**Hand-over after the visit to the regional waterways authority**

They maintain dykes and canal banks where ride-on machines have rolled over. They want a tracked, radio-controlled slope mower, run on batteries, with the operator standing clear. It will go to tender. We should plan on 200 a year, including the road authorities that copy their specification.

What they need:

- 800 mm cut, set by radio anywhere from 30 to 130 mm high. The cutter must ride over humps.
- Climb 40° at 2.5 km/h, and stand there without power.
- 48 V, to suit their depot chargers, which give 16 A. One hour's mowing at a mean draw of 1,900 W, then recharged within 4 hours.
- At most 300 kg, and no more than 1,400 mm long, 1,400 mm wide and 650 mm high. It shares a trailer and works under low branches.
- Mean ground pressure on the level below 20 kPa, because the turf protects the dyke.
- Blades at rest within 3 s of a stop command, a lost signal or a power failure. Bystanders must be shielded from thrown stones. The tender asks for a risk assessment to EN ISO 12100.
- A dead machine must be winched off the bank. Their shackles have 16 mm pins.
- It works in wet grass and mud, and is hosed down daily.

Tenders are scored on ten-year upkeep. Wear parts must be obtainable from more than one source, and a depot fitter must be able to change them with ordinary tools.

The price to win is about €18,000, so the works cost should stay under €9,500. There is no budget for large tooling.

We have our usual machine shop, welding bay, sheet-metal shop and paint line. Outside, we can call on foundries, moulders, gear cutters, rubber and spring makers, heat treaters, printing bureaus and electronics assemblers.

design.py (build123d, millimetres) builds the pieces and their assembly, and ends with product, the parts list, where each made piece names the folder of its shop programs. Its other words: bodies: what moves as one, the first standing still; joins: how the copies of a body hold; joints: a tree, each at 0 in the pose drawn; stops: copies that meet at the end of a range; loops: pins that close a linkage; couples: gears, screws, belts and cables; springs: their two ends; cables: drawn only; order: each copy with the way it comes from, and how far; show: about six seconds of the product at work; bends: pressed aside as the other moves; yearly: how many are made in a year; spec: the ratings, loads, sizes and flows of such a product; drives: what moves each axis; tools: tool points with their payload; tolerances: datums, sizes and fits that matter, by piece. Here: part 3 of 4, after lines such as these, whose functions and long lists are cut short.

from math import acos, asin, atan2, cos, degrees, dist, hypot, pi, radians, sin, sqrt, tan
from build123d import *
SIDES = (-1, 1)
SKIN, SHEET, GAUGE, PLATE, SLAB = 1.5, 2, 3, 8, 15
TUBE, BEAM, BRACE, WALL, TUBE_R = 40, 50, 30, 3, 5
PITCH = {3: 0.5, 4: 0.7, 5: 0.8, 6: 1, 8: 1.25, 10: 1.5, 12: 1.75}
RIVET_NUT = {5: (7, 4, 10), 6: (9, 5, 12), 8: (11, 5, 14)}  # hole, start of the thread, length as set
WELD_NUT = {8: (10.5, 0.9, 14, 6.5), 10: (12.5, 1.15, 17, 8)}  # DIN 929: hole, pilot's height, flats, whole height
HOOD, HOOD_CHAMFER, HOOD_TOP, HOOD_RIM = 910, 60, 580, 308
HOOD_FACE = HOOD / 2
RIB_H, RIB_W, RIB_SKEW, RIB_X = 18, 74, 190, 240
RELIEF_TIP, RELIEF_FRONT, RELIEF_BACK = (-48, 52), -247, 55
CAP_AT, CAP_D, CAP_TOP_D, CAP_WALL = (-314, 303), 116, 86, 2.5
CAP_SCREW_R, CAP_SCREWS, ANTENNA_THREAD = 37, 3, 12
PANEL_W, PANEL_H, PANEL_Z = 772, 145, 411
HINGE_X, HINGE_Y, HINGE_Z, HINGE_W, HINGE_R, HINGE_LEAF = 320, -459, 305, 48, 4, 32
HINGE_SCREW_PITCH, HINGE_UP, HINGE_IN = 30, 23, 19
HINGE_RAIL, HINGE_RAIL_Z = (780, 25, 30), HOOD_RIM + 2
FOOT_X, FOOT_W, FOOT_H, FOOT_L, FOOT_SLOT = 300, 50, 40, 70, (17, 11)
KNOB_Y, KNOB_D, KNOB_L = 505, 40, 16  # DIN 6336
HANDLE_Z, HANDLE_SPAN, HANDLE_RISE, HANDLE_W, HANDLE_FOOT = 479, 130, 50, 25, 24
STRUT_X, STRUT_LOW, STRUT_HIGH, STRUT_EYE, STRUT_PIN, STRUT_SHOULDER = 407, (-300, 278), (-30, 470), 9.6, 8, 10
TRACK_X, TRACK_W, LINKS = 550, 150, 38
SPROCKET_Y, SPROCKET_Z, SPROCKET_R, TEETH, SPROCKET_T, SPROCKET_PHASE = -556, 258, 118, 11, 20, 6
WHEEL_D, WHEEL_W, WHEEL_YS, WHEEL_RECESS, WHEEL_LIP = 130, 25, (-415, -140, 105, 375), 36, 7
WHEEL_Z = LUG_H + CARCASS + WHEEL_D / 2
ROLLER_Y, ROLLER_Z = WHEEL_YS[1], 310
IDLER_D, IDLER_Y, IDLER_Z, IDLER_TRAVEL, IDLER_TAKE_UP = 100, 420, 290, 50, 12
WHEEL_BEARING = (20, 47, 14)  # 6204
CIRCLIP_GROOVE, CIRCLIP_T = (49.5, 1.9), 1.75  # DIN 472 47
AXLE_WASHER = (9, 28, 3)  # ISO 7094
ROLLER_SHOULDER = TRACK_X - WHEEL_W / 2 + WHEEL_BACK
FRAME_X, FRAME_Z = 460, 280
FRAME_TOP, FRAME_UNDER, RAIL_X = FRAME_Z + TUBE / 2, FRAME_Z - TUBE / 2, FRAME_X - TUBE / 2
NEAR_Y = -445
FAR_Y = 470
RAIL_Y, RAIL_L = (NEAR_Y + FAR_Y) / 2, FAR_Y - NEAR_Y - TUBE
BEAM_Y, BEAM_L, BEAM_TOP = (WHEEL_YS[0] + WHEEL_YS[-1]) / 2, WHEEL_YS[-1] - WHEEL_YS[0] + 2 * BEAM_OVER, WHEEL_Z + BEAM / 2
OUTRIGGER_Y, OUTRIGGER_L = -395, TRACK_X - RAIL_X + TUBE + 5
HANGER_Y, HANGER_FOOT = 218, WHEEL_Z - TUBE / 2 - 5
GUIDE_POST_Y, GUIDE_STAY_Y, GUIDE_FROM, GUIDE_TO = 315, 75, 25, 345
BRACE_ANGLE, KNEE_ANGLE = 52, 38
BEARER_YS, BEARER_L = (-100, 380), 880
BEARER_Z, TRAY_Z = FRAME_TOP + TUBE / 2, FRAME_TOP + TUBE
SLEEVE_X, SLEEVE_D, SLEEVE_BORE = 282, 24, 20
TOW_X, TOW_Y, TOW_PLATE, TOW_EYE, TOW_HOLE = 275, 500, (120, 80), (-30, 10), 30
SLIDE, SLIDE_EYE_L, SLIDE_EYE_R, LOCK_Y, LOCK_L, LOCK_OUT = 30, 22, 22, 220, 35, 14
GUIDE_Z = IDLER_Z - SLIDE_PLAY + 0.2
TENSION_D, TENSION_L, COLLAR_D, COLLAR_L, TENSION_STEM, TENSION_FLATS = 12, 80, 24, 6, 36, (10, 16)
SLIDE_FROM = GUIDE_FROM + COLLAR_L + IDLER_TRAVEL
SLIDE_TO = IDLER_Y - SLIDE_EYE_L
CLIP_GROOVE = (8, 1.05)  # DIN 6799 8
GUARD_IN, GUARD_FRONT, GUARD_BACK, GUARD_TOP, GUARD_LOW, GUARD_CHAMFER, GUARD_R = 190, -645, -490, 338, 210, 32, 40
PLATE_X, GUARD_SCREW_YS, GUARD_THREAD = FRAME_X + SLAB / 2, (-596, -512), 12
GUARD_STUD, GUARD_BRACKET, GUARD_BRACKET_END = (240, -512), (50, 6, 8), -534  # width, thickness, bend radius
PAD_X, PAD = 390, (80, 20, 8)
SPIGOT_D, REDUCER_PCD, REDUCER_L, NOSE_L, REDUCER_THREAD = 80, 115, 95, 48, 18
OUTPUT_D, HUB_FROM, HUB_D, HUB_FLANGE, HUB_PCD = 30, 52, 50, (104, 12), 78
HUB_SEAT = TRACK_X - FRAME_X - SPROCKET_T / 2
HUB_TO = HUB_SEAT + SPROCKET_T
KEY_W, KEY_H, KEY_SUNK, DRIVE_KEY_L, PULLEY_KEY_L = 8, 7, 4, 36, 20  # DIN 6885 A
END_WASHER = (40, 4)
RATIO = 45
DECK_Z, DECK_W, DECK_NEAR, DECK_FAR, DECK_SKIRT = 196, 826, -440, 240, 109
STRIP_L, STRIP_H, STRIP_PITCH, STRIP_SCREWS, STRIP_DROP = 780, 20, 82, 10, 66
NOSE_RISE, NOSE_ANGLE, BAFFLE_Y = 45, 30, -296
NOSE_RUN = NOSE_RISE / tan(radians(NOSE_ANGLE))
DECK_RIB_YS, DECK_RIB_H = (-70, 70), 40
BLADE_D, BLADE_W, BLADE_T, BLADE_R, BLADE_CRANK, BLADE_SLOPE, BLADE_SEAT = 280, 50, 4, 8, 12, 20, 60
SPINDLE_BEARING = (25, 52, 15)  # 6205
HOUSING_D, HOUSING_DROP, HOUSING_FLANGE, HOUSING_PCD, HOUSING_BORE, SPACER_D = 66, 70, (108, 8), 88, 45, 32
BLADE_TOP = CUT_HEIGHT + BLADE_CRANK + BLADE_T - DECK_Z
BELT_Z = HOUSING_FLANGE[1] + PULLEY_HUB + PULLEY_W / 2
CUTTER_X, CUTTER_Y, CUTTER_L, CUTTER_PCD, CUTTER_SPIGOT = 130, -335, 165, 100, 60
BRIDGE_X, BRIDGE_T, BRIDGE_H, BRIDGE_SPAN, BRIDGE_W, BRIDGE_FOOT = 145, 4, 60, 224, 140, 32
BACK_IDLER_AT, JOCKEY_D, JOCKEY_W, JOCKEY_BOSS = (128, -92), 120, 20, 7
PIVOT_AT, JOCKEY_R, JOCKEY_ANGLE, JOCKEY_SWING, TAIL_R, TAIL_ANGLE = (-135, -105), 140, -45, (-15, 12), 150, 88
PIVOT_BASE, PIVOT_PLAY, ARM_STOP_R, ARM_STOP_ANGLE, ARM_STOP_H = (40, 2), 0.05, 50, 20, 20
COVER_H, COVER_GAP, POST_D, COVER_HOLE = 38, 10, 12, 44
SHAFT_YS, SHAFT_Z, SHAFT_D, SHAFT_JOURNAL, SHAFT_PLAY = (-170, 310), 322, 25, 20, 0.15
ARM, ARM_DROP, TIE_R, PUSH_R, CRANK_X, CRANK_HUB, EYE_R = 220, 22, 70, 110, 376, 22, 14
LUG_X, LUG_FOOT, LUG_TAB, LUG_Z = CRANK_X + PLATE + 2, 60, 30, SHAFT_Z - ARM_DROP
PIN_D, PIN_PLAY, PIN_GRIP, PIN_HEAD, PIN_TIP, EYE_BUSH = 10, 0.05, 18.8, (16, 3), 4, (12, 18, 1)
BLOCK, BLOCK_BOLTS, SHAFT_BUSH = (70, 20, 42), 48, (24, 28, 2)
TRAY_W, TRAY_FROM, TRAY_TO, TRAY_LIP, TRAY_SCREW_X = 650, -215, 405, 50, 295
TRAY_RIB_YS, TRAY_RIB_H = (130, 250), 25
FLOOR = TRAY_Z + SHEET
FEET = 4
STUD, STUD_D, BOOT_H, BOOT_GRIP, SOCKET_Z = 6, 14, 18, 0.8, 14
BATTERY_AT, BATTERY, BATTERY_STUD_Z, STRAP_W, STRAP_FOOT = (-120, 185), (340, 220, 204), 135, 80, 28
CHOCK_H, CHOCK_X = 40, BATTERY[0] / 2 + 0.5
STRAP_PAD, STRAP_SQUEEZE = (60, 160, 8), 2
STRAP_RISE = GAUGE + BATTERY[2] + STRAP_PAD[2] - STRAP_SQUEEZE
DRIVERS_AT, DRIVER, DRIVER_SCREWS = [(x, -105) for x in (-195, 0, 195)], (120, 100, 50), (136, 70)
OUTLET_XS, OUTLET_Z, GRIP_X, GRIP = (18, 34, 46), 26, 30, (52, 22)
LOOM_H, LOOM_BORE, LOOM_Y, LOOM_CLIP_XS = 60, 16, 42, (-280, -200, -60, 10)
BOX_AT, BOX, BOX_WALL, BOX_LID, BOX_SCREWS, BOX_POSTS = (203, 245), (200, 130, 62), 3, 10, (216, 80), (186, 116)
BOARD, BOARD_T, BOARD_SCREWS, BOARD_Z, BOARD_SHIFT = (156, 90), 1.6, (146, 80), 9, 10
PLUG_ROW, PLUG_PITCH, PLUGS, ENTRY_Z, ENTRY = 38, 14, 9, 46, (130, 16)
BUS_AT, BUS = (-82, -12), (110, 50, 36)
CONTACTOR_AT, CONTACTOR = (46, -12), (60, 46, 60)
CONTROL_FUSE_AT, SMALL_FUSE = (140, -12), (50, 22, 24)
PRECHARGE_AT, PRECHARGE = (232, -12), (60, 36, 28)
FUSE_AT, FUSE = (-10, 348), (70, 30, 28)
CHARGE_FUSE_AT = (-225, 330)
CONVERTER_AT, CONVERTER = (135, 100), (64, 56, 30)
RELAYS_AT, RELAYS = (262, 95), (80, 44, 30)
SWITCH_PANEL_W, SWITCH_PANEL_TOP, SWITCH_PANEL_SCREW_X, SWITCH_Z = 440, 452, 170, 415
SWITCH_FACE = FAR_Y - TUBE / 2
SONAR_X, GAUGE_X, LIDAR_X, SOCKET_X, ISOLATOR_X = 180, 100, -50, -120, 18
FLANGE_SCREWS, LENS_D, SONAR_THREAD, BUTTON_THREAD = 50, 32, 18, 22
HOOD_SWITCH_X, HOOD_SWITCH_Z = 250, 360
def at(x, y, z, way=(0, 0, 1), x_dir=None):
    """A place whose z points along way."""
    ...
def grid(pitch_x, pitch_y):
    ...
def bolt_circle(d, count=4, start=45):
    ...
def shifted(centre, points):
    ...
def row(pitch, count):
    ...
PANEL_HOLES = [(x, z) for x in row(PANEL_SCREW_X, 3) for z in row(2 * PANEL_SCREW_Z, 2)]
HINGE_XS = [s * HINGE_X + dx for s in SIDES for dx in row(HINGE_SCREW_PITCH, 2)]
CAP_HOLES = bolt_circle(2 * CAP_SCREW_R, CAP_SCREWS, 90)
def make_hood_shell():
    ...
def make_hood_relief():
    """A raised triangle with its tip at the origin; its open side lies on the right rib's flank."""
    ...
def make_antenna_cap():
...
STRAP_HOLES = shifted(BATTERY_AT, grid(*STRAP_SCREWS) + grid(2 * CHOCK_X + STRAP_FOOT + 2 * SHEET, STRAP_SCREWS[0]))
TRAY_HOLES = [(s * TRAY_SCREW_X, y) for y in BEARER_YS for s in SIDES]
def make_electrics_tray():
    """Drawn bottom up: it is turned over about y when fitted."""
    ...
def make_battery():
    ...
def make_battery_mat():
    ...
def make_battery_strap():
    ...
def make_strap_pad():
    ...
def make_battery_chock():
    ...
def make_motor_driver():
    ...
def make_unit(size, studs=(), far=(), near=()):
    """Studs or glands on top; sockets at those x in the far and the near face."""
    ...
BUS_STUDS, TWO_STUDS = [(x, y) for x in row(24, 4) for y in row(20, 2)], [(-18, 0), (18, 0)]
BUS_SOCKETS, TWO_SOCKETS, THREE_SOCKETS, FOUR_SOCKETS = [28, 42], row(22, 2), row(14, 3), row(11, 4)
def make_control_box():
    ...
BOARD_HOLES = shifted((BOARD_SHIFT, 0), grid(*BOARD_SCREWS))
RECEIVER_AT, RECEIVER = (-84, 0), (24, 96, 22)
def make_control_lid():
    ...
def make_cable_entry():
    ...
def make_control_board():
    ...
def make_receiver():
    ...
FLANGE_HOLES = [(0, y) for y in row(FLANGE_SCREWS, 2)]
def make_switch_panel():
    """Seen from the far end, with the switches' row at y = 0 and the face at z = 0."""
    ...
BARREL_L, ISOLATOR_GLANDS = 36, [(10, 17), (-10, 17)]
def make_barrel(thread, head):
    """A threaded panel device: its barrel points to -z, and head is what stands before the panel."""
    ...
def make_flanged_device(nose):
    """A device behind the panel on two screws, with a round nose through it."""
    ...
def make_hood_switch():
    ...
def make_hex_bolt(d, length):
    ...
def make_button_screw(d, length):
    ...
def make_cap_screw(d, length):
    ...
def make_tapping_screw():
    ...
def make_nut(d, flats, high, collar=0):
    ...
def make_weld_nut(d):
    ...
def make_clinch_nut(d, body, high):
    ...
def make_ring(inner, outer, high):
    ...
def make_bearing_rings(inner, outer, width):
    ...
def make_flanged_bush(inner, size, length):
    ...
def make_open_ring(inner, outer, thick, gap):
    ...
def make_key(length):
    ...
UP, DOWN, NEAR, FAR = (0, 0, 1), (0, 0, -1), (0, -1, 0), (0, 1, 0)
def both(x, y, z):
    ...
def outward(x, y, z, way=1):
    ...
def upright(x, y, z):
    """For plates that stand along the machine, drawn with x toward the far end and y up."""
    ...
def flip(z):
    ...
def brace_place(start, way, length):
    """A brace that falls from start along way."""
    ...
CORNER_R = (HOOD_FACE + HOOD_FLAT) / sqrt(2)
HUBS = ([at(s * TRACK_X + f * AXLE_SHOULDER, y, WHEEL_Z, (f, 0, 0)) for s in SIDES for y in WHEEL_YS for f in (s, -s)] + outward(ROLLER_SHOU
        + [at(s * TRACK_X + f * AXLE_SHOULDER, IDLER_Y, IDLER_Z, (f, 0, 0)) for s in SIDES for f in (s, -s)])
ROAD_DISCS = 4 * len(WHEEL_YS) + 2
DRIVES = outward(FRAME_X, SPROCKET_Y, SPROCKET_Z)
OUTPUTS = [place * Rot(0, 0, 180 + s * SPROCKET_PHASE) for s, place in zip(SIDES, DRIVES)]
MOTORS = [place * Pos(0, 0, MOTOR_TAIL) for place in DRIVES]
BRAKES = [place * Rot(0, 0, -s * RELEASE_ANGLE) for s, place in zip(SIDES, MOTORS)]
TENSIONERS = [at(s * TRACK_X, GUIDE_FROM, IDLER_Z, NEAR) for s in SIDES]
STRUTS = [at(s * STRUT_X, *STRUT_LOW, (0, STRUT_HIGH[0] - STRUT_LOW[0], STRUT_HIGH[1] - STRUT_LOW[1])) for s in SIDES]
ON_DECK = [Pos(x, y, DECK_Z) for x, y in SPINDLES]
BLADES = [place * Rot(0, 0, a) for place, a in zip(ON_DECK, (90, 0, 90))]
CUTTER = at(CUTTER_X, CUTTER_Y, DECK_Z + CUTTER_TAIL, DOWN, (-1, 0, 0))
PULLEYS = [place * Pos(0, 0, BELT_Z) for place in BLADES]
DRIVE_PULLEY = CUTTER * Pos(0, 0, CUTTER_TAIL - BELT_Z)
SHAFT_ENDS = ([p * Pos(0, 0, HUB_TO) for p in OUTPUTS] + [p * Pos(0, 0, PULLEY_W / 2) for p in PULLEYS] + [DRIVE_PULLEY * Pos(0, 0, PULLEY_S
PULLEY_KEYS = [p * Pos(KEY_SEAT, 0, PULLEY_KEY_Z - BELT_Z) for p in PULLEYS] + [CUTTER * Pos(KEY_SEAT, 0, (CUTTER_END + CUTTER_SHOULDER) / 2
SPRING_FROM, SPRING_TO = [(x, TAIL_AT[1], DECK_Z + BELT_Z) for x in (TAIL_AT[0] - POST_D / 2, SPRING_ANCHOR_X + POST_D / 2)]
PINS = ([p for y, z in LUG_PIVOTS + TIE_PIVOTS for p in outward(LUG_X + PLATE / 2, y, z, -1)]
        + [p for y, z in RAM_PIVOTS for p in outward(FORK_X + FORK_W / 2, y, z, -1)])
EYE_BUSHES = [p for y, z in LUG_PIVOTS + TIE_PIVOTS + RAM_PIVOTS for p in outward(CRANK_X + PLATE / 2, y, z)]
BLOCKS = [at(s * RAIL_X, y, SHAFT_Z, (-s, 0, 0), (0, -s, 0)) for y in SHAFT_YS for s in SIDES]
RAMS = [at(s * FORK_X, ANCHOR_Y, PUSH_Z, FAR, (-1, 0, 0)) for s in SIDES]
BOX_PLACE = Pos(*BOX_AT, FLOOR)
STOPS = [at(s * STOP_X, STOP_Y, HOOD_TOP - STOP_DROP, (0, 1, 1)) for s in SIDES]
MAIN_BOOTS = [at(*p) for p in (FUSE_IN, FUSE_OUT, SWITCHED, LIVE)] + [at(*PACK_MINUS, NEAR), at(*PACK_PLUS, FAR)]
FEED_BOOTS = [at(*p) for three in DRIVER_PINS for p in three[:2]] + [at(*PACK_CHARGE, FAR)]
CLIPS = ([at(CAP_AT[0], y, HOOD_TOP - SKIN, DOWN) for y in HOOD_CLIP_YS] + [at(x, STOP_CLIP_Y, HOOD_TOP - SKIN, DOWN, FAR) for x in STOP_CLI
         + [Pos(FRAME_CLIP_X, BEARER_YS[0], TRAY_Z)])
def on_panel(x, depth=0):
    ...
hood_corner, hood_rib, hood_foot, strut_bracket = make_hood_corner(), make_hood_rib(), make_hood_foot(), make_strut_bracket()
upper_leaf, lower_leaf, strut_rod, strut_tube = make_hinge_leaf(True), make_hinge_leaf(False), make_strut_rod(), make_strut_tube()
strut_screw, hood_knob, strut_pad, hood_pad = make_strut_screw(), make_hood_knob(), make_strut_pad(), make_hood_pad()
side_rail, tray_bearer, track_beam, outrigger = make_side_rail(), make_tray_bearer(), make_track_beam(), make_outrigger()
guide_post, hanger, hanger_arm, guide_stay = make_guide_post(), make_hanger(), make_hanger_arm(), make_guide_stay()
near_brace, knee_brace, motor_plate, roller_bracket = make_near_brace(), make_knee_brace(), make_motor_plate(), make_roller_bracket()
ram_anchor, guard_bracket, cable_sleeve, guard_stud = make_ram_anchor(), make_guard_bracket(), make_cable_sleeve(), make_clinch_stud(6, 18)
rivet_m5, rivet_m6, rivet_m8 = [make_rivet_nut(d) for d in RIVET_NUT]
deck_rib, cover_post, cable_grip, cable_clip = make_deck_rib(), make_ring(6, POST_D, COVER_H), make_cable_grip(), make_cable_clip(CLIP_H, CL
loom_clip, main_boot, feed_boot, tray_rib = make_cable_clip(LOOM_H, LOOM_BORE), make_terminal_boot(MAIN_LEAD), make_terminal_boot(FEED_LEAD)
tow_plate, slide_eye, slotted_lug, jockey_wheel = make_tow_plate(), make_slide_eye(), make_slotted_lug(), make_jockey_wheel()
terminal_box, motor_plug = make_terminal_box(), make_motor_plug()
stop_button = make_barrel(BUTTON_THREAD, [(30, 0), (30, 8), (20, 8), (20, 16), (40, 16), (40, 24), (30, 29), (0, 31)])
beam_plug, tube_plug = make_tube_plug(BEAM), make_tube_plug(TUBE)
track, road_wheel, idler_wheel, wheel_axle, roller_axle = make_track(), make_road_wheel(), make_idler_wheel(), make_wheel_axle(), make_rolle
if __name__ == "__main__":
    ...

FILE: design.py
    idler_guide, guide_end, idler_slide, slide_nut, tension_screw = make_idler_guide(), make_guide_end(), make_idler_slide(), make_slide_nut(), make_tension_screw()
    sprocket, sprocket_hub, end_washer = make_sprocket(), make_sprocket_hub(), make_end_washer()
    travel_reducer, reducer_output, travel_motor = make_travel_reducer(), make_reducer_output(), make_travel_motor()
    travel_rotor, travel_brake, fan_cowl = make_travel_rotor(), make_brake(True), make_fan_cowl(True)
    deck_lug, spindle_housing, spindle = make_deck_lug(), make_spindle_housing(), make_spindle()
    bearing_spacer, pulley, blade = make_bearing_spacer(), make_pulley(), make_blade()
    lift_shaft, bell_crank, tie_rod, bearing_block = make_lift_shaft(), make_bell_crank(), make_tie_rod(), make_bearing_block()
    link_pin, lift_actuator, lift_ram = make_link_pin(), make_lift_actuator(), make_lift_ram()
    motor_driver, cable_entry, battery_chock = make_motor_driver(), make_cable_entry(), make_battery_chock()
    sonar = make_barrel(SONAR_THREAD, [(24, 0), (24, 5), (16, 5), (16, 4), (0, 4)])
    wheel_inner, wheel_outer = make_bearing_rings(*WHEEL_BEARING)
    spindle_inner, spindle_outer = make_bearing_rings(*SPINDLE_BEARING)
    circlip, e_clip = make_open_ring(42, CIRCLIP_GROOVE[0], CIRCLIP_T, 8), make_open_ring(CLIP_GROOVE[0], 16, 1, 6.5)
    shaft_bush, eye_bush = make_flanged_bush(SHAFT_JOURNAL, SHAFT_BUSH, BLOCK[1] - SHAFT_BUSH[2]), make_flanged_bush(PIN_D, EYE_BUSH, PLATE)
    drive_key, pulley_key = make_key(DRIVE_KEY_L), make_key(PULLEY_KEY_L)
    m3x8, m4x20 = make_cap_screw(3, 8), make_cap_screw(4, 20)
    m5x8, m5x12, m5x16, m6x12, m6x16, m8x16 = [make_button_screw(*size) for size in ((5, 8), (5, 12), (5, 16), (6, 12), (6, 16), (8, 16))]
    hex_m8x16, hex_m8x25, hex_m8x60, hex_m12x25 = make_hex_bolt(8, 16), make_hex_bolt(8, 25), make_hex_bolt(8, 60), make_hex_bolt(12, 25)
    hex_m6x12, hex_m10x20, hex_m10x30, hex_m10x35 = make_hex_bolt(6, 12), *[make_hex_bolt(10, length) for length in (20, 30, LOCK_L)]
    m8_nut, m10_nut, weld_nut, m12_nut = make_nut(8, 13, 6.8, 2.4), make_nut(10, 16, 8.4, 3), make_weld_nut(10), make_nut(12, 18, 6)
    bridge_nut = make_weld_nut(8)
    sonar_nut, button_nut, tapping_screw = make_nut(SONAR_THREAD, 24, 4), make_nut(BUTTON_THREAD, 27, 4), make_tapping_screw()
    clinch_m5, m6_nut = make_clinch_nut(5, 8.7, 2), make_nut(6, 10, 5.2, 1.8)
    wide_m8, wide_m10, wide_m12, plain_m12 = make_ring(*AXLE_WASHER), make_ring(10.5, 30, 2.5), make_ring(13, 37, 3), make_ring(13, 24, 2.5)

    assembly = Compound(children=[
        Pos(0, NEAR_Y, FRAME_Z) * make_near_cross_member(),  # Near cross member-1
        Pos(0, FAR_Y, FRAME_Z) * make_far_cross_member(),  # Far cross member-1
        *[p * side_rail for p in both(RAIL_X, RAIL_Y, FRAME_Z)],  # Side rail
        *[Pos(0, y, BEARER_Z) * tray_bearer for y in BEARER_YS],  # Tray bearer
        *[p * track_beam for p in both(TRACK_X, BEAM_Y, WHEEL_Z)],  # Track beam
        *[at(s * (RAIL_X - TUBE / 2 + OUTRIGGER_L / 2), OUTRIGGER_Y, FRAME_UNDER - TUBE / 2, (s, 0, 0), DOWN) * outrigger for s in SIDES],  # Outrigger
        *[at(s * TRACK_X, GUIDE_POST_Y, BEAM_TOP + GUIDE_POST_L / 2, UP, FAR) * guide_post for s in SIDES],  # Guide post
        *[at(s * RAIL_X, HANGER_Y, HANGER_FOOT + HANGER_L / 2, UP, FAR) * hanger for s in SIDES],  # Hanger
        *[at(s * (FRAME_X + HANGER_ARM_L / 2), HANGER_Y, WHEEL_Z, (s, 0, 0), DOWN) * hanger_arm for s in SIDES],  # Hanger arm
        *[at(s * (FRAME_X + GUIDE_STAY_L / 2), GUIDE_STAY_Y, FRAME_TOP - BRACE / 2, (s, 0, 0), DOWN) * guide_stay for s in SIDES],  # Guide stay
        *[brace_place((s * TRACK_X, OUTRIGGER_Y, FRAME_UNDER - TUBE), (0, 1, -tan(radians(BRACE_ANGLE))), NEAR_BRACE_L) * near_brace for s in SIDES],  # Near brace
        *[brace_place((s * FRAME_X, HANGER_Y, BEAM_TOP + KNEE_RUN * tan(radians(KNEE_ANGLE))), (s, 0, -tan(radians(KNEE_ANGLE))), KNEE_L) * knee_brace for s in SIDES],  # Knee brace
        *[p * motor_plate for p in upright(PLATE_X, SPROCKET_Y, SPROCKET_Z)],  # Motor plate
        *[p * roller_bracket for p in upright(FRAME_X + PLATE / 2, ROLLER_Y, ROLLER_FOOT)],  # Roller bracket
        *[p * ram_anchor for p in upright(CRANK_X, BEARER_YS[0], TRAY_Z)],  # Ram anchor
        *[p * strut_pad for p in outward(FRAME_X - TUBE, *STRUT_LOW, -1)],  # Strut pad
        *[p * guard_bracket for p in both(*GUARD_STUD, GUARD_TOP - GAUGE)],  # Guard bracket
        *[at(s * TOW_X, TOW_Y, FRAME_TOP + PLATE / 2, (0, 0, s), (s, 0, 0)) * tow_plate for s in SIDES],  # Tow plate
        *[p * idler_guide for p in both(TRACK_X, (GUIDE_FROM + GUIDE_TO) / 2, GUIDE_Z)],  # Idler guide
        *[p * guide_end for p in TENSIONERS],  # Guide end
        *[at(s * TRACK_X, LOCK_Y, GUIDE_Z - TUBE / 2, DOWN) * weld_nut for s in SIDES],  # Weld nut

        *[at(s * TRACK_X, y, z, (1, 0, 0)) * wheel_axle for ys, z in ((WHEEL_YS, WHEEL_Z), ([IDLER_Y], IDLER_Z)) for s in SIDES for y in ys],  # Wheel axle
        *[p * roller_axle for p in outward(ROLLER_SHOULDER, ROLLER_Y, ROLLER_Z)],  # Roller axle
        *[at(s * TRACK_X, BEAM_Y + f * BEAM_L / 2, WHEEL_Z, (0, f, 0)) * beam_plug for f in SIDES for s in SIDES],  # Beam plug
        *[p * tube_plug for p in outward(FRAME_X, FAR_Y, FRAME_Z) + outward(RAIL_X - TUBE / 2 + OUTRIGGER_L, OUTRIGGER_Y, FRAME_UNDER - TUBE / 2)],  # Tube plug
        *[at(s * SLEEVE_X, NEAR_Y - TUBE / 2, FRAME_Z, NEAR) * cable_sleeve for s in SIDES],  # Cable grommet
        *[p * rivet_m8 for y in BLOCK_BOLT_YS for p in both(RAIL_X, y, FRAME_TOP)],  # Rivet nut
        *[Pos(x, HINGE_Y + HINGE_IN, FRAME_TOP) * rivet_m5 for x in HINGE_XS],  # Hinge rivet nut
        *[Pos(x, y, TRAY_Z) * rivet_m6 for x, y in TRAY_HOLES],  # Tray rivet nut
        *[at(x, SWITCH_FACE, FRAME_Z, NEAR) * rivet_m6 for x in row(SWITCH_PANEL_SCREW_X, 3)],  # Panel rivet nut

        *[p * track for p in both(TRACK_X, 0, 0)],  # Track
        *[p * road_wheel for p in HUBS[:ROAD_DISCS]],  # Road wheel
        *[p * idler_wheel for p in HUBS[ROAD_DISCS:]],  # Idler wheel
        *[p * wheel_inner for p in HUBS],  # Wheel bearing inner
        *[p * wheel_outer for p in HUBS],  # Wheel bearing outer
        *[p * Pos(0, 0, -CIRCLIP_T) * circlip for p in HUBS],  # Circlip
        *[p * Pos(0, 0, WHEEL_BEARING[2]) * wide_m8 for p in HUBS],  # Axle washer
        *[p * Pos(0, 0, WHEEL_BEARING[2] + AXLE_WASHER[2]) * m8x16 for p in HUBS],  # Axle screw
        *[at(s * TRACK_X, SLIDE_FROM + SLAB, IDLER_Z, FAR) * idler_slide for s in SIDES],  # Idler slide
        *[at(s * TRACK_X, SLIDE_TO, IDLER_Z, (1, 0, 0), DOWN) * slide_eye for s in SIDES],  # Slide eye
        *[at(s * TRACK_X, SLIDE_FROM, IDLER_Z, FAR) * slide_nut for s in SIDES],  # Slide nut
        *[p * tension_screw for p in TENSIONERS],  # Tension screw
        *[p * Pos(0, 0, PLATE + TENSION_PLAY) * plain_m12 for p in TENSIONERS],  # Tension washer
        *[p * Pos(0, 0, TENSION_GROOVE) * Rot(0, 0, -90) * e_clip for p in TENSIONERS],  # Tension clip
        *[at(s * TRACK_X, LOCK_Y, IDLER_Z - SLIDE / 2 - LOCK_L, DOWN) * hex_m10x35 for s in SIDES],  # Lock bolt

        *[p * travel_reducer for p in DRIVES],  # Travel reducer
        *[p * travel_motor for p in MOTORS],  # Travel motor
        *[p * terminal_box for p in both(SLEEVE_X, SPROCKET_Y, SPROCKET_Z)],  # Terminal box
        *[at(s * SLEEVE_X, PLUG_TIP, FRAME_Z, FAR) * motor_plug for s in SIDES],  # Motor plug
        *[p * travel_rotor for p in MOTORS],  # Travel rotor
        *[p * travel_brake for p in BRAKES],  # Travel brake
        *[p * fan_cowl for p in BRAKES],  # Fan cowl
        *[p * reducer_output for p in OUTPUTS],  # Reducer output
        *[p * Pos(x, y, SLAB) * hex_m10x30 for p in DRIVES for x, y in bolt_circle(REDUCER_PCD)],  # Reducer bolt
        *[p * Pos(OUTPUT_D / 2 - KEY_SUNK, 0, (HUB_FROM + HUB_TO) / 2) * drive_key for p in OUTPUTS],  # Drive key
        *[p * Pos(0, 0, HUB_SEAT) * sprocket_hub for p in OUTPUTS],  # Sprocket hub
        *[p * Pos(0, 0, HUB_SEAT) * sprocket for p in OUTPUTS],  # Sprocket
        *[p * Pos(x, y, HUB_TO) * hex_m10x30 for p in OUTPUTS for x, y in bolt_circle(HUB_PCD)],  # Sprocket bolt
        *[p * end_washer for p in SHAFT_ENDS + [Pos(*PIVOT_AT, DECK_Z + PIVOT_TOP)]],  # End washer
        *[p * Pos(0, 0, END_WASHER[1]) * hex_m10x20 for p in SHAFT_ENDS],  # End bolt
        Pos(-GUARD_IN, GUARD_BACK, GUARD_TOP) * make_left_guard(),  # Left motor guard-1
        Pos(GUARD_IN, GUARD_BACK, GUARD_TOP) * make_right_guard(),  # Right motor guard-1
        *[p * m6x12 for y in GUARD_SCREW_YS for p in both(PLATE_X, y, GUARD_TOP)],  # Guard screw
        *[p * flip(0) * guard_stud for p in both(*GUARD_STUD, GUARD_TOP)],  # Guard stud
        *[p * flip(-GAUGE - GUARD_BRACKET[1]) * m6_nut for p in both(*GUARD_STUD, GUARD_TOP)],  # Guard nut
        *[p * hood_pad for p in both(PAD_X, GUARD_BACK - PAD[1] / 2, GUARD_TOP)],  # Hood pad

        Pos(0, 0, DECK_Z) * make_deck_shell(),  # Deck shell-1
        *[at(0, y, DECK_Z - GAUGE, NEAR) * deck_rib for y in DECK_RIB_YS],  # Deck rib
        at(0, BAFFLE_Y, DECK_Z - GAUGE, NEAR) * make_deck_baffle(),  # Deck baffle-1
        Pos(0, DECK_FAR - NOSE_RUN, DECK_Z - DECK_SKIRT) * Rot(NOSE_ANGLE, 0, 0) * make_deck_nose(),  # Deck nose-1
        *[at(x, DECK_NEAR + GAUGE, DECK_Z - STRIP_DROP, FAR) * clinch_m5 for x in STRIP_XS],  # Strip nut
        *[p * slotted_lug for p in upright(LUG_X, LUG_PIVOTS[0][0], DECK_Z)],  # Slotted lug
        *[p * deck_lug for p in upright(LUG_X, LUG_PIVOTS[1][0], DECK_Z)],  # Deck lug
        at(0, DECK_NEAR, DECK_Z - STRIP_DROP, NEAR) * make_deck_strip(),  # Deck strip-1
        *[at(x, DECK_NEAR - GAUGE, DECK_Z - STRIP_DROP, NEAR) * m5x12 for x in STRIP_XS],  # Strip screw
        *[p * spindle_housing for p in ON_DECK],  # Spindle housing
        *[p * Pos(0, 0, z) * spindle_outer for z in (UPPER_SEAT, -HOUSING_DROP) for p in ON_DECK],  # Spindle bearing outer
        *[p * Pos(0, 0, z) * spindle_inner for z in (UPPER_SEAT, -HOUSING_DROP) for p in ON_DECK],  # Spindle bearing inner
        *[p * Pos(0, 0, LOWER_SEAT) * bearing_spacer for p in ON_DECK],  # Bearing spacer
        *[p * spindle for p in BLADES],  # Spindle
        *[p * Pos(0, 0, BLADE_TOP) * blade for p in BLADES],  # Blade
        *[p * flip(BLADE_TOP - BLADE_T) * wide_m12 for p in BLADES],  # Blade washer
        *[p * flip(BLADE_TOP - BLADE_T - 3) * hex_m12x25 for p in BLADES],  # Blade bolt
        *[p * pulley for p in PULLEYS],  # Pulley
        DRIVE_PULLEY * make_motor_pulley(),  # Motor pulley-1
        *[p * pulley_key for p in PULLEY_KEYS],  # Pulley key
        *[Pos(x, y, DECK_Z + HOUSING_TOP) * hex_m8x25 for x, y in HOUSING_BOLTS],  # Deck bolt
        *[at(x, y, DECK_Z - GAUGE, DOWN) * m8_nut for x, y in HOUSING_BOLTS],  # Deck nut
        *[Pos(x, y, DECK_Z + BRIDGE_T) * hex_m8x16 for x, y in BRIDGE_HOLES],  # Bridge bolt
        *[at(x, y, DECK_Z - GAUGE, DOWN) * bridge_nut for x, y in BRIDGE_HOLES],  # Bridge nut
        Pos(0, 0, DECK_Z + COVER_H + SKIN) * make_belt_cover(),  # Belt cover-1
        Pos(*COVER_POSTS[0], DECK_Z) * make_spring_post(),  # Spring post-1
        *[Pos(x, y, DECK_Z) * cover_post for x, y in COVER_POSTS[1:]],  # Cover post
        *[at(x, y, DECK_Z - GAUGE, DOWN) * m6x12 for x, y in COVER_POSTS + [ARM_STOP_AT]],  # Post screw
        *[Pos(x, y, DECK_Z + COVER_H + SKIN) * hex_m6x12 for x, y in COVER_POSTS],  # Cover screw
        Pos(BRIDGE_X, CUTTER_Y, DECK_Z) * make_motor_bridge(),  # Motor bridge-1
        CUTTER * make_cutter_motor(),  # Cutter motor-1
        CUTTER * make_cutter_rotor(),  # Cutter rotor-1
        CUTTER * make_brake(False),  # Cutter brake-1
        CUTTER * make_fan_cowl(False),  # Cutter fan cowl-1
        *[CUTTER * Pos(x, y, CUTTER_L + BRIDGE_T) * hex_m8x16 for x, y in bolt_circle(CUTTER_PCD)],  # Cutter bolt
        Pos(0, 0, DECK_Z + BELT_Z) * make_cutter_belt(),  # Cutter belt-1
        Pos(*BACK_IDLER_AT, DECK_Z + BELT_Z) * jockey_wheel,  # Belt idler wheel-1
        Pos(*BACK_IDLER_AT, DECK_Z + BELT_Z) * make_jockey_hub(0),  # Belt idler hub-1
        Pos(*BACK_IDLER_AT, DECK_Z + JOCKEY_TOP) * make_hex_bolt(8, 50),  # Belt idler bolt-1
        at(*BACK_IDLER_AT, DECK_Z - GAUGE, DOWN) * wide_m8,  # Belt idler washer-1
        at(*BACK_IDLER_AT, DECK_Z - GAUGE - AXLE_WASHER[2], DOWN) * m8_nut,  # Belt idler nut-1
        Pos(*PIVOT_AT, DECK_Z) * make_jockey_pivot(),  # Jockey pivot-1
        Pos(*PIVOT_AT, DECK_Z + PIVOT_TOP + END_WASHER[1]) * hex_m10x35,  # Pivot bolt-1
        at(*PIVOT_AT, DECK_Z - GAUGE, DOWN) * wide_m10,  # Jockey washer-1
        at(*PIVOT_AT, DECK_Z - GAUGE - 2.5, DOWN) * m10_nut,  # Jockey nut-1
        Pos(*ARM_STOP_AT, DECK_Z) * make_ring(6, POST_D, ARM_STOP_H),  # Arm stop-1
        Pos(*PIVOT_AT, DECK_Z + JOCKEY_ARM_Z) * make_jockey_arm(),  # Jockey arm-1
        at(*PIVOT_AT, DECK_Z + JOCKEY_ARM_Z, DOWN) * make_flanged_bush(SHAFT_JOURNAL, SHAFT_BUSH, PLATE),  # Jockey bush-1
        Pos(*JOCKEY_AT, DECK_Z + BELT_Z) * jockey_wheel,  # Jockey wheel-1
        Pos(*JOCKEY_AT, DECK_Z + BELT_Z) * make_jockey_hub(JOCKEY_ARM_TOP),  # Jockey hub-1
        Pos(*JOCKEY_AT, DECK_Z + JOCKEY_TOP) * hex_m8x25,  # Jockey bolt-1
        Pos(*TAIL_AT, DECK_Z + JOCKEY_ARM_TOP) * make_spring_pin(),  # Spring pin-1
        at(*SPRING_FROM, (-1, 0, 0)) * make_jockey_spring(),  # Jockey spring-1

        *[at(0, y, SHAFT_Z, (1, 0, 0)) * lift_shaft for y in SHAFT_YS],  # Lift shaft
        *[p * bell_crank for y in SHAFT_YS for p in upright(CRANK_X, y, SHAFT_Z)],  # Bell crank
        *[p * tie_rod for p in upright(LUG_X, sum(SHAFT_YS) / 2, SHAFT_Z + TIE_R)],  # Tie rod
        *[p * bearing_block for p in BLOCKS],  # Bearing block
        *[p * Pos(0, 0, BLOCK[1] / 2) * shaft_bush for p in BLOCKS],  # Shaft bush
        *[p * hex_m8x60 for y in BLOCK_BOLT_YS for p in both(RAIL_X, y, FRAME_TOP + BLOCK[2])],  # Block bolt
        *[p * eye_bush for p in EYE_BUSHES],  # Eye bush
        *[p * link_pin for p in PINS],  # Link pin
        *[p * Pos(0, 0, PIN_GRIP) * Rot(0, 0, 90 * SIDES[k % 2]) * e_clip for k, p in enumerate(PINS)],  # Pin clip
        *[p * lift_actuator for p in RAMS],  # Lift actuator
        *[p * lift_ram for p in RAMS],  # Lift ram

        at(0, 0, TRAY_Z, DOWN, (-1, 0, 0)) * make_electrics_tray(),  # Electrics tray-1
        *[at(0, y, TRAY_Z, NEAR) * tray_rib for y in TRAY_RIB_YS],  # Tray rib
        *[at(x, y, TRAY_Z, DOWN) * clinch_m5 for x, y in UNIT_HOLES + STRAP_HOLES],  # Tray nut
        *[Pos(x, y, FLOOR) * m6x16 for x, y in TRAY_HOLES],  # Tray screw
        *[Pos(x, y, FLOOR + FEET) * m5x12 for x, y in UNIT_HOLES],  # Unit screw
        *[Pos(x, y, FLOOR + SHEET) * m5x8 for x, y in STRAP_HOLES],  # Strap screw
        Pos(*BATTERY_AT, FLOOR) * make_battery_mat(),  # Battery mat-1
        Pos(*BATTERY_AT, FLOOR + GAUGE) * make_battery(),  # Battery-1
        Pos(*BATTERY_AT, FLOOR) * make_battery_strap(),  # Battery strap-1
        *[Pos(*BATTERY_AT, FLOOR) * Rot(0, 0, -90 * s) * Pos(0, CHOCK_X) * battery_chock for s in SIDES],  # Battery chock
        Pos(*BATTERY_AT, FLOOR + STRAP_RISE - STRAP_PAD[2]) * make_strap_pad(),  # Strap pad-1
        *[at(x + GRIP_X, TRAY_FROM, FLOOR + OUTLET_Z, NEAR) * cable_grip for x, _ in DRIVERS_AT],  # Cable grip grommet
        *[p * cable_clip for p in CLIPS],  # Cable clip
        *[at(x, LOOM_Y, FLOOR, UP, FAR) * loom_clip for x in LOOM_CLIP_XS],  # Loom clip
        *[p * Pos(0, 0, -STUD) * main_boot for p in MAIN_BOOTS],  # Main terminal boot
        *[p * Pos(0, 0, -STUD) * feed_boot for p in FEED_BOOTS],  # Terminal boot
        *[Pos(x, y, FLOOR) * motor_driver for x, y in DRIVERS_AT],  # Motor driver
        Pos(*BUS_AT, FLOOR) * make_unit(BUS, BUS_STUDS, BUS_SOCKETS),  # Bus bar block-1
        Pos(*CONTACTOR_AT, FLOOR) * make_unit(CONTACTOR, TWO_STUDS, THREE_SOCKETS),  # Contactor-1
        Pos(*PRECHARGE_AT, FLOOR) * make_unit(PRECHARGE, far=THREE_SOCKETS),  # Precharge module-1
        Pos(*FUSE_AT, FLOOR) * make_unit(FUSE, TWO_STUDS),  # Main fuse-1
        Pos(*CHARGE_FUSE_AT, FLOOR) * make_unit(SMALL_FUSE, far=TWO_SOCKETS),  # Charge fuse-1
        Pos(*CONTROL_FUSE_AT, FLOOR) * make_unit(SMALL_FUSE, far=FOUR_SOCKETS),  # Control fuse-1
        Pos(*CONVERTER_AT, FLOOR) * make_unit(CONVERTER, far=TWO_SOCKETS, near=TWO_SOCKETS),  # Voltage converter-1
        Pos(*RELAYS_AT, FLOOR) * make_unit(RELAYS, far=TWO_SOCKETS, near=TWO_SOCKETS),  # Lift relay module-1
        BOX_PLACE * make_control_box(),  # Control box-1
        BOX_PLACE * Pos(0, 0, BOX[2]) * make_control_lid(),  # Control lid-1
        *[BOX_PLACE * Pos(x, y, BOX[2] + BOX_LID) * m4x20 for x, y in grid(*BOX_POSTS)],  # Lid screw
        *[BOX_PLACE * at(BOARD_SHIFT, s * BOX[1] / 2, ENTRY_Z, (0, s, 0)) * cable_entry for s in SIDES],  # Cable entry grommet
        BOX_PLACE * Pos(BOARD_SHIFT, 0, BOARD_Z) * make_control_board(),  # Control board-1
        *[BOX_PLACE * Pos(x, y, BOARD_Z + BOARD_T) * m3x8 for x, y in BOARD_HOLES],  # Board screw
        BOX_PLACE * Pos(*RECEIVER_AT, BOX_WALL) * make_receiver(),  # Radio receiver-1
        on_panel(0) * make_switch_panel(),  # Switch panel-1
        *[at(x, SWITCH_FACE - GAUGE, FRAME_Z, NEAR) * m6x16 for x in row(SWITCH_PANEL_SCREW_X, 3)],  # Switch panel screw
        *[on_panel(s * SONAR_X) * sonar for s in SIDES],  # Ultrasonic sensor
        *[on_panel(s * SONAR_X) * flip(-GAUGE) * sonar_nut for s in SIDES],  # Sensor nut
        on_panel(GAUGE_X) * make_barrel(BUTTON_THREAD, [(30, 0), (30, 8), (28, 10), (0, 10)]),  # Battery gauge-1
        on_panel(SOCKET_X) * make_barrel(BUTTON_THREAD, [(30, 0), (30, 3), (26, 3), (26, 14), (0, 14)]),  # Charge socket-1
        *[p * button_nut for p in [on_panel(x) * flip(-GAUGE) for x in (GAUGE_X, SOCKET_X)] + [q * flip(-SKIN) for q in STOPS]],  # Button nut
        on_panel(LIDAR_X, GAUGE) * make_flanged_device("lenses"),  # Lidar-1
        on_panel(ISOLATOR_X, GAUGE) * make_flanged_device("knob"),  # Isolator switch-1
        *[on_panel(x) * Pos(*p) * m5x12 for x in (LIDAR_X, ISOLATOR_X) for p in FLANGE_HOLES],  # Device screw
        at(HOOD_SWITCH_X, TRAY_TO, HOOD_SWITCH_Z, FAR) * make_hood_switch(),  # Hood switch-1
        *[at(HOOD_SWITCH_X, y, HOOD_SWITCH_Z, way) * m12_nut for y, way in ((TRAY_TO, FAR), (TRAY_TO - SHEET, NEAR))],  # Hood switch nut

        Pos(0, 0, HOOD_TOP) * make_hood_shell(),  # Hood shell-1
        *[Rot(0, 0, 45 + 90 * k) * Pos(0, -CORNER_R, HOOD_TOP - HOOD_CHAMFER) * hood_corner for k in range(4)],  # Hood corner
        *[p * hood_rib for p in both(RIB_X, 0, HOOD_TOP + RIB_H)],  # Hood rib
        Pos(*RELIEF_TIP, HOOD_TOP + RIB_H) * make_hood_relief(),  # Hood relief-1
        *[p * hood_foot for p in both(FOOT_X, HOOD_FACE, FRAME_TOP + PLATE)],  # Hood foot
        at(0, HOOD_FACE, HANDLE_Z, FAR) * make_hood_handle(),  # Hood handle-1
        *[p * stop_button for p in STOPS],  # Emergency stop button
        *[at(s * (STRUT_FACE + GAUGE / 2), STRUT_HIGH[0], STRUT_ROOT, (1, 0, 0), NEAR) * strut_bracket for s in SIDES],  # Strut bracket
        Pos(0, SKIN - HOOD_FACE, HINGE_RAIL_Z) * make_hinge_rail(),  # Hinge rail-1
        *[p * m6_nut for p in outward(STRUT_FACE + GAUGE, *STRUT_HIGH)],  # Strut nut
        *[at(x, SKIN - HOOD_FACE, z, FAR) * clinch_m5 for x, z in shifted((0, PANEL_Z), PANEL_HOLES)],  # Hood nut
        *[at(x, SKIN + GAUGE - HOOD_FACE, HINGE_Z + HINGE_UP, FAR) * clinch_m5 for x in HINGE_XS],  # Hinge rail nut
        at(0, -HOOD_FACE, PANEL_Z, NEAR) * make_end_panel(),  # End panel-1
        *[at(x, -HOOD_FACE - SHEET, PANEL_Z + z, NEAR) * m5x8 for x, z in PANEL_HOLES],  # Panel screw
        Pos(*CAP_AT, HOOD_TOP) * make_antenna_cap(),  # Antenna cap-1
        *[at(x, y, HOOD_TOP - SKIN, DOWN) * tapping_screw for x, y in shifted(CAP_AT, CAP_HOLES)],  # Cap screw
        Pos(*CAP_AT, HOOD_TOP) * make_antenna(),  # Antenna-1
        at(*CAP_AT, HOOD_TOP - SKIN, DOWN) * m12_nut,  # Antenna nut-1
        *[p * upper_leaf for p in both(HINGE_X, HINGE_Y, HINGE_Z)],  # Hinge upper leaf
        *[p * lower_leaf for p in both(HINGE_X, HINGE_Y, HINGE_Z)],  # Hinge lower leaf
        *[at(x, -HOOD_FACE - GAUGE, HINGE_Z + HINGE_UP, NEAR) * m5x12 for x in HINGE_XS],  # Upper hinge screw
        *[Pos(x, HINGE_Y + HINGE_IN, FRAME_TOP + GAUGE) * m5x16 for x in HINGE_XS],  # Lower hinge screw
        *[p * strut_rod for p in STRUTS],  # Gas spring rod
        *[p * strut_tube for p in STRUTS],  # Gas spring tube
        *[p * strut_screw for pivot in (STRUT_LOW, STRUT_HIGH) for p in outward(STRUT_FACE, *pivot, -1)],  # Gas spring screw
        *[p * hood_knob for p in both(FOOT_X, KNOB_Y, FRAME_TOP + PLATE + GAUGE)],  # Hood knob
    ])


def each(piece, *numbers):
    """Names of copies: each("Pin", 4) gives the first four, each("Pin", 3, 6) the third to the sixth."""
    first, last = numbers if len(numbers) == 2 else (1, numbers[0])
    return [f"{piece}-{n}" for n in range(first, last + 1)]


def made(name, material, finish, **more):
    return {name: {"folder": name.lower().replace(" ", "_"), "material": material, "finish": finish, **more}}


def bought(what, *pieces, **more):
    return {name: {"bought": what, **more} for name in pieces}


def thread(d, start, end, pitch=None, male=False):
    return {"male": male, "d": d, "pitch": pitch or PITCH[d], "from": list(start), "to": list(end)}


def tapped(d, places, z0, z1):
    return [thread(d, (x, y, z0), (x, y, z1)) for x, y in places]


def rivet_nuts(d, *pieces):
    return bought(f"flush rivet nut M{d}", *pieces, material="steel", finish=ZINC, threads=tapped(d, [(0, 0)], -RIVET_NUT[d][1], -RIVET_NUT[d][2]))

def weld_nuts(d, *pieces):
    _, pilot, _, high = WELD_NUT[d]
    return bought(f"weld nut DIN 929 M{d}", *pieces, material="steel", finish=BLACK, threads=tapped(d, [(0, 0)], -pilot, high - pilot))


def barrel(d, pitch):
    return [thread(d, (0, 0, 0), (0, 0, -BARREL_L), pitch, True)]


ORANGE, BLUE, BLACK, GREY, ZINC = "#e2531b paint", "#28368e paint", "#141416 paint", "#333538 paint", "zinc steel"
S235, S355, DC01, C45, WEAR, ALU = "mild steel S235", "structural steel S355", "steel DC01", "steel C45", "wear steel 450 HB", "aluminium 6061-T6"
GEARED_MOTOR = "brushless geared motor 48 V 1000 W 3000 rpm IP67 with Hall sensor encoder, planetary reducer 45:1 and spring brake 4 N m 12 V with hand release"
CUTTER_MOTOR = "brushless motor 48 V 1900 W 3000 rpm IP67 with Hall sensor encoder, fan and spring brake 6 N m 12 V"
ACTUATOR = "electro-hydraulic linear actuator 12 V 30 W 1500 N IP66 with lock valve, end switches, position potentiometer and slotted fork"
IDLER_PULLEY = "flat idler pulley 120 x 20 with sealed ball bearing"
GAS_SPRING = "gas spring 8/18, 250 N, stroke 120, 431 long, with eye ends"
ENCLOSURE = "polycarbonate enclosure 200 x 130 x 72 IP67 with lid gasket and pressure vent"
BLACK_STEEL = ["Near cross member", "Far cross member", "Side rail", "Tray bearer", "Track beam", "Outrigger", "Guide post", "Hanger", "Hanger arm",
               "Guide stay", "Near brace", "Knee brace", "Roller bracket", "Ram anchor", "Strut pad", "Guard bracket", "Idler guide", "Guide end",
               "Idler slide", "Slide eye", "Deck shell", "Deck rib", "Deck baffle", "Deck nose", "Deck lug", "Slotted lug", "Deck strip", "Motor bridge",
               "Left motor guard", "Right motor guard", "Switch panel", "Tray rib"]

PIECES = {
    **{k: v for name in BLACK_STEEL for k, v in made(name, S235, BLACK).items()},
    **{k: v for name in ("Hood shell", "Hood corner", "Hood rib", "Hood relief") for k, v in made(name, DC01, ORANGE).items()},
    **made("Motor plate", S235, BLACK, threads=[thread(6, (y - SPROCKET_Y, PLATE_HALF, 0), (y - SPROCKET_Y, PLATE_HALF - GUARD_THREAD, 0)) for y in GUARD_SCREW_YS]),
    **made("Tow plate", S235, BLACK, threads=tapped(8, [KNOB_THREAD], -PLATE / 2, PLATE / 2)),
    **made("Hood foot", S235, ORANGE), **made("Hood handle", S235, ORANGE), **made("Strut bracket", S235, ORANGE), **made("Hinge rail", S235, ORANGE),
    **made("Antenna cap", "PA12", ORANGE), **made("End panel", DC01, BLUE),
    **made("Wheel axle", S355, BLACK), **made("Roller axle", S355, BLACK), **made("Road wheel", ALU, GREY), **made("Idler wheel", ALU, GREY),
    **made("Slide nut", S235, BLACK, threads=tapped(TENSION_D, [(0, 0)], 0, SLAB)),
    **made("Tension screw", C45, ZINC, threads=[thread(TENSION_D, (0, 0, -COLLAR_L - TENSION_RELIEF[1]), (0, 0, -COLLAR_L - TENSION_L), male=True)]),
    **made("Sprocket", WEAR, BLACK), **made("Sprocket hub", C45, ZINC), **made("End washer", S235, ZINC),
    **made("Belt cover", "aluminium 5052-H32", BLACK), **made("Hood pad", "rubber EPDM", "#3a3a3a rubber"),
    **made("Spindle housing", ALU, "aluminium"), **made("Spindle", C45, ZINC), **made("Bearing spacer", S355, ZINC), **made("Pulley", ALU, "aluminium"),
    **made("Motor pulley", ALU, "aluminium"), **made("Jockey arm", S235, ZINC, threads=tapped(8, ARM_THREADS, 0, PLATE)), **made("Jockey pivot", C45, ZINC),
    **made("Jockey spring", "spring steel", ZINC),
    **made("Blade", "alloy steel 42CrMo4", BLACK),
    **made("Lift shaft", S355, BLACK), **made("Bell crank", S355, BLACK), **made("Tie rod", S235, ZINC), **made("Bearing block", ALU, "aluminium"), **made("Link pin", C45, ZINC),
    **made("Electrics tray", DC01, BLACK), **made("Battery strap", DC01, BLACK), **made("Battery chock", DC01, BLACK), **made("Battery mat", "rubber EPDM", "black rubber"),
    **made("Strap pad", "foam", "black foam"), **made("Control board", "FR4", "green"),

    **bought("rubber track 150 x 72 x 38 with steel crosspieces and cords", "Track", material="rubber NR", finish="#404142 rubber", grams=18000),
    **bought(GEARED_MOTOR, "Travel reducer", finish=GREY, material="cast iron", grams=4200, threads=tapped(10, bolt_circle(REDUCER_PCD), 0, -REDUCER_THREAD)),
    **bought(GEARED_MOTOR, "Reducer output", finish="steel", material="steel", grams=2200, threads=tapped(10, [(0, 0)], HUB_TO - 1, HUB_TO - 23)),
    **bought(GEARED_MOTOR, "Travel motor", finish=GREY, material="aluminium", grams=3600),
    **bought(GEARED_MOTOR, "Travel rotor", finish="#b9bcb0 plastic", material="steel", grams=1900),
    **bought(GEARED_MOTOR, "Travel brake", finish="steel", material="steel", grams=900),
    **bought(GEARED_MOTOR, "Fan cowl", finish=BLACK, material="steel", grams=400),
    **bought(GEARED_MOTOR, "Terminal box", finish=GREY, material="aluminium", grams=100),
    **bought("keyed hybrid motor plug IP67, 3 x 60 A and 8 x 2 A", "Motor plug", finish="black plastic", material="PA6-GF30", grams=70),
    **bought(CUTTER_MOTOR, "Cutter motor", finish=GREY, material="aluminium", grams=6200, threads=tapped(8, bolt_circle(CUTTER_PCD), CUTTER_L, CUTTER_L - 14)),
    **bought(CUTTER_MOTOR, "Cutter rotor", finish="steel", material="steel", grams=3600, threads=tapped(10, [(0, 0)], CUTTER_END, CUTTER_END - 20)),
    **bought(CUTTER_MOTOR, "Cutter brake", finish="steel", material="steel", grams=1000),
    **bought(CUTTER_MOTOR, "Cutter fan cowl", finish=BLACK, material="steel", grams=400),
    **bought(ACTUATOR, "Lift actuator", finish="aluminium", material="aluminium", grams=2100),
    **bought(ACTUATOR, "Lift ram", finish="chrome", material="stainless steel", grams=350),
    **bought("V-belt A69, 13 x 1780, aramid cord, for backside idlers", "Cutter belt", material="rubber CR", finish="black rubber", grams=190),
    **bought(IDLER_PULLEY, "Jockey wheel", "Belt idler wheel", material="steel", finish=ZINC, grams=380),
    **bought(IDLER_PULLEY, "Jockey hub", "Belt idler hub", material="steel", finish=ZINC, grams=100),
    **bought("grooved spring anchor post 12 x 24 with stud M8", "Spring pin", material="steel", finish=ZINC, threads=[thread(8, (0, 0, 0), (0, 0, 0.5 - PLATE), male=True)]),
    **bought(GAS_SPRING, "Gas spring tube", material="steel", finish=BLACK, grams=160),
    **bought(GAS_SPRING, "Gas spring rod", material="steel", finish="chrome", grams=90),
    **bought("shoulder screw ISO 7379 8 x 10, M6", "Gas spring screw", material="stainless steel", finish="stainless steel", threads=[thread(6, (0, 0, 0), (0, 0, -STRUT_THREAD), male=True)]),
    **bought("stainless butt hinge 48 x 3", "Hinge upper leaf", "Hinge lower leaf", material="stainless steel", finish="stainless steel"),
    **bought("star knob DIN 6336 40 with stud M8 x 16", "Hood knob", material="PA6", finish="black plastic", grams=30, threads=[thread(8, (0, 0, 0), (0, 0, -KNOB_L), male=True)]),
    **rivet_nuts(8, "Rivet nut"), **rivet_nuts(6, "Tray rivet nut", "Panel rivet nut"), **rivet_nuts(5, "Hinge rivet nut"),
    **weld_nuts(8, "Bridge nut"),
    **bought("round spacer 12 x 38, tapped through M6", "Cover post", material="steel", finish=ZINC, threads=tapped(6, [(0, 0)], 0, COVER_H)),
    **bought("grooved spring anchor post 12 x 38, tapped through M6", "Spring post", material="steel", finish=ZINC, threads=tapped(6, [(0, 0)], 0, COVER_H)),
    **bought("round spacer 12 x 20, tapped through M6", "Arm stop", material="steel", finish=ZINC, threads=tapped(6, [(0, 0)], 0, ARM_STOP_H)),
    **bought("split cable grommet with strain relief, 12 + 5 + 5", "Cable grip grommet", material="rubber EPDM", finish="black rubber"),
    **bought("self-adhesive stand-off cable clip 11.5", "Cable clip", material="PA6", finish="black plastic"),
    **bought("self-adhesive stand-off cable clip 16", "Loom clip", material="PA6", finish="black plastic"),
    **bought("insulating terminal boot for 25 mm2", "Main terminal boot", material="rubber EPDM", finish="black rubber"),
    **bought("insulating terminal boot for 6 to 10 mm2", "Terminal boot", material="rubber EPDM", finish="black rubber"),
    **weld_nuts(10, "Weld nut"),
    **bought("ribbed tube plug 50 x 50", "Beam plug", material="LDPE", finish="black plastic"),
    **bought("ribbed tube plug 40 x 40", "Tube plug", material="LDPE", finish="black plastic"),
    **bought("rubber sleeve grommet 24 x 20 x 43", "Cable grommet", material="rubber EPDM", finish="black rubber"),
    **bought("BEARING 6204, sealed 2RS", "Wheel bearing inner", "Wheel bearing outer", material="bearing steel 100Cr6", finish="steel"),
    **bought("BEARING 6205, sealed 2RS", "Spindle bearing inner", "Spindle bearing outer", material="bearing steel 100Cr6", finish="steel"),
    **bought("circlip DIN 472 47 x 1.75", "Circlip", material="spring steel", finish="blackened steel", flexible=True),
    **bought("DIN6799 8", "Tension clip", "Pin clip"),
    **bought("flanged sintered bronze bush ISO 2795 20 x 24 x 20, flange 28 x 2", "Shaft bush", material="sintered bronze", finish="bronze"),
    **bought("flanged sintered bronze bush ISO 2795 20 x 24 x 10, flange 28 x 2", "Jockey bush", material="sintered bronze", finish="bronze"),
    **bought("flanged wrapped bush 10 x 12 x 9", "Eye bush", material="bronze", finish="bronze"),
    **bought("parallel key DIN 6885 A 8 x 7 x 36", "Drive key", material="steel", finish="steel"),
    **bought("parallel key DIN 6885 A 8 x 7 x 20", "Pulley key", material="steel", finish="steel"),
    **bought("washer ISO 7094 M8", "Axle washer", "Belt idler washer", material="steel", finish=ZINC), **bought("washer ISO 7093 M10", "Jockey washer", material="steel", finish=ZINC),
    **bought("washer ISO 7093 M12", "Blade washer", material="steel", finish=ZINC), **bought("ISO7089 M12", "Tension washer"),
    **bought("ISO7380 M5x12, thread lock", "Strip screw", "Upper hinge screw", finish="stainless steel"),
    **bought("ISO7380 M5x8, thread lock", "Strap screw", "Panel screw", finish="stainless steel"), **bought("ISO7380 M5x16, thread lock", "Lower hinge screw", finish="stainless steel"),
    **bought("ISO7380 M5x12, nylon patch", "Unit screw", "Device screw", finish="stainless steel"), **bought("ISO7380 M8x16, thread lock", "Axle screw", finish=ZINC),
    **bought("ISO7380 M6x12, thread lock", "Guard screw", "Post screw", finish="stainless steel"), **bought("ISO4017 M6x12, thread lock", "Cover screw"),
    **bought("ISO7380 M6x16, thread lock", "Tray screw", "Switch panel screw", finish="stainless steel"), **bought("STUD M6x18", "Guard stud", finish=BLACK),
    **bought("ISO4017 M8x16, thread lock", "Cutter bolt", "Bridge bolt"), **bought("ISO4017 M8x25", "Deck bolt"), **bought("ISO4017 M8x60, thread lock", "Block bolt"),
    **bought("ISO4017 M10x20, thread lock", "End bolt"), **bought("ISO4017 M10x30, thread lock", "Reducer bolt", "Sprocket bolt"), **bought("ISO4017 M10x35, nylon patch", "Lock bolt"),
    **bought("ISO4017 M8x25, thread lock", "Jockey bolt"), **bought("ISO4017 M8x50", "Belt idler bolt"), **bought("ISO4017 M10x35", "Pivot bolt"),
    **bought("ISO4017 M12x25, class 10.9, thread lock", "Blade bolt"),
    **bought("ISO4762 M3x8", "Board screw"), **bought("ISO4762 M4x20", "Lid screw"), **bought("TAPPING 2.9x9.5", "Cap screw"),
    **bought("ISO7040 M8", "Deck nut", "Belt idler nut"), **bought("ISO7040 M10", "Jockey nut"), **bought("ISO4035 M12x1", "Hood switch nut", "Antenna nut"),
    **bought("CLINCH M5", "Tray nut", "Hood nut", "Hinge rail nut", "Strip nut"), **bought("ISO7040 M6", "Strut nut", "Guard nut"),
    **bought("panel nut M18 x 1", "Sensor nut", material="PA6", finish="black plastic", threads=[thread(SONAR_THREAD, (0, 0, 0), (0, 0, 4), 1)]),
    **bought("panel nut M22 x 1.5", "Button nut", material="PA6", finish="black plastic", threads=[thread(BUTTON_THREAD, (0, 0, 0), (0, 0, 4), 1.5)]),

    **bought("LiFePO4 battery 48 V 60 Ah IP67 with protection board (120 A, 250 A for 10 s, 50 A charge) and thermistor", "Battery", material="ABS", finish="#23262b plastic", grams=24000),
    **bought("brushless motor driver 48 V 50 A, 100 A peak, IP67 with Hall input, enable input and regenerative braking", "Motor driver", material="aluminium", finish="aluminium", grams=900),
    **bought("sealed two-pole bus bar block 200 A with glands and branch fuses 60 A, 2 x 40 A, 58 V", "Bus bar block", material="PA6-GF30", finish="black plastic", grams=300),
    **bought("sealed DC contactor 200 A, coil 12 V 6 W, with a tap on each pole", "Contactor", material="PBT-GF30", finish="black plastic", grams=430),
    **bought("sealed precharge relay with resistor 33 ohm 25 W and voltage taps, coil 12 V 1.2 W", "Precharge module", material="aluminium", finish="aluminium", grams=110),
    **bought("sealed fuse holder IP67 with 150 A 58 V bolt-down fuse", "Main fuse", material="PA6-GF30", finish="black plastic", grams=90),
    **bought("sealed fuse holder with 20 A 58 V blade fuse", "Charge fuse", material="PA6-GF30", finish="black plastic", grams=40),
    **bought("sealed fuse holder with 10 A 58 V blade fuse and three outlets", "Control fuse", material="PA6-GF30", finish="black plastic", grams=40),
    **bought("DC-DC converter 48 V to 12 V 12 A IP68 with input fuse", "Voltage converter", material="aluminium", finish="aluminium", grams=280),
    **bought("sealed reversing relay module 12 V 2 x 15 A with soft start and current limit, set to 3.5 A a channel", "Lift relay module", material="PA6-GF30", finish="#2a62c9 plastic", grams=160),
    **bought(ENCLOSURE, "Control box", material="PC", finish="light grey plastic", grams=260,
             threads=tapped(4, grid(*BOX_POSTS), BOX[2], BOX[2] - 12) + tapped(3, BOARD_HOLES, BOARD_Z, BOARD_Z - 7.5)),
    **bought("lid of the " + ENCLOSURE, "Control lid", material="PC", finish="light grey plastic", grams=100),
    **bought("split cable entry grommet, 9 x 5 mm, IP67", "Cable entry grommet", material="rubber EPDM", finish="black rubber"),
    **bought("safety-rated 2.4 GHz radio receiver 5 V, PL d, with serial output and two stop relays 6 A in series, which open within 0.5 s of a lost signal", "Radio receiver",
             material="ABS", finish="black plastic", grams=60),
    **bought("antenna puck with satellite and mobile tracker 12 V and 2.4 GHz aerial", "Antenna", material="ASA", finish="black plastic", grams=60,
             threads=[thread(ANTENNA_THREAD, (0, 0, 0), (0, 0, -12), 1, True)]),
    **bought("ultrasonic sensor M18 5 V IP67", "Ultrasonic sensor", material="PBT-GF30", finish="black plastic", grams=30, threads=barrel(SONAR_THREAD, 1)),
    **bought("single-beam lidar range finder 5 V IP67", "Lidar", material="PC", finish="black plastic", grams=60, threads=tapped(5, FLANGE_HOLES, 0, -12)),
    **bought("emergency stop button 22 mm IP67, normally closed 5 A", "Emergency stop button", material="PA6", finish="red plastic", grams=50, threads=barrel(BUTTON_THREAD, 1.5)),
    **bought("battery gauge 22 mm 48 V IP67 with low-charge buzzer", "Battery gauge", material="PC", finish="black plastic", grams=30, threads=barrel(BUTTON_THREAD, 1.5)),
    **bought("charge socket 22 mm 20 A IP67 with cap", "Charge socket", material="PA6", finish="black plastic", grams=30, threads=barrel(BUTTON_THREAD, 1.5)),
    **bought("battery isolator switch 48 V 200 A IP67", "Isolator switch", material="PA6-GF30", finish="red plastic", grams=150, threads=tapped(5, FLANGE_HOLES, 0, -12)),
    **bought("inductive proximity sensor M12 12 V IP67, 8 mm range", "Hood switch", material="brass", finish="nickel", grams=30, threads=[thread(12, (0, 0, -16), (0, 0, 40), 1, True)]),
}

ALONG = {"x": [1, 0, 0], "y": [0, 1, 0], "z": [0, 0, 1]}
BODIES, JOINTS, ENDS, COUPLES, LOOPS, DRIVEN = {"frame": ["Near cross member-1"]}, [], [], [], [], []


def joint(name, on, copies, point, axis, kind="hinge", **more):
    """A body and the joint that it moves on, both of that name."""
    BODIES[name] = copies
    JOINTS.append({"name": name, "type": kind, "on": on, "moves": name, "at": list(point), "axis": list(axis), **more})


def pins(*numbers):
    return [f"{piece} {part}-{n}" for n in numbers for piece, part in (("Link", "pin"), ("Pin", "clip"))]


def disc(n):
    return f"Road wheel-{n}" if n <= ROAD_DISCS else f"Idler wheel-{n - ROAD_DISCS}"


def discs_of(k):
    """Numbers of one side's discs: road wheels, upper roller, idler."""
    road = 2 * len(WHEEL_YS)
    return [*range(k * road + 1, (k + 1) * road + 1), 2 * road + 1 + k, ROAD_DISCS + 1 + 2 * k, ROAD_DISCS + 2 + 2 * k]


TRACK_SPEED, TRACK_TORQUE = 3000 * 6 / RATIO, round(1000 / (3000 * pi / 30) * RATIO * 0.9)
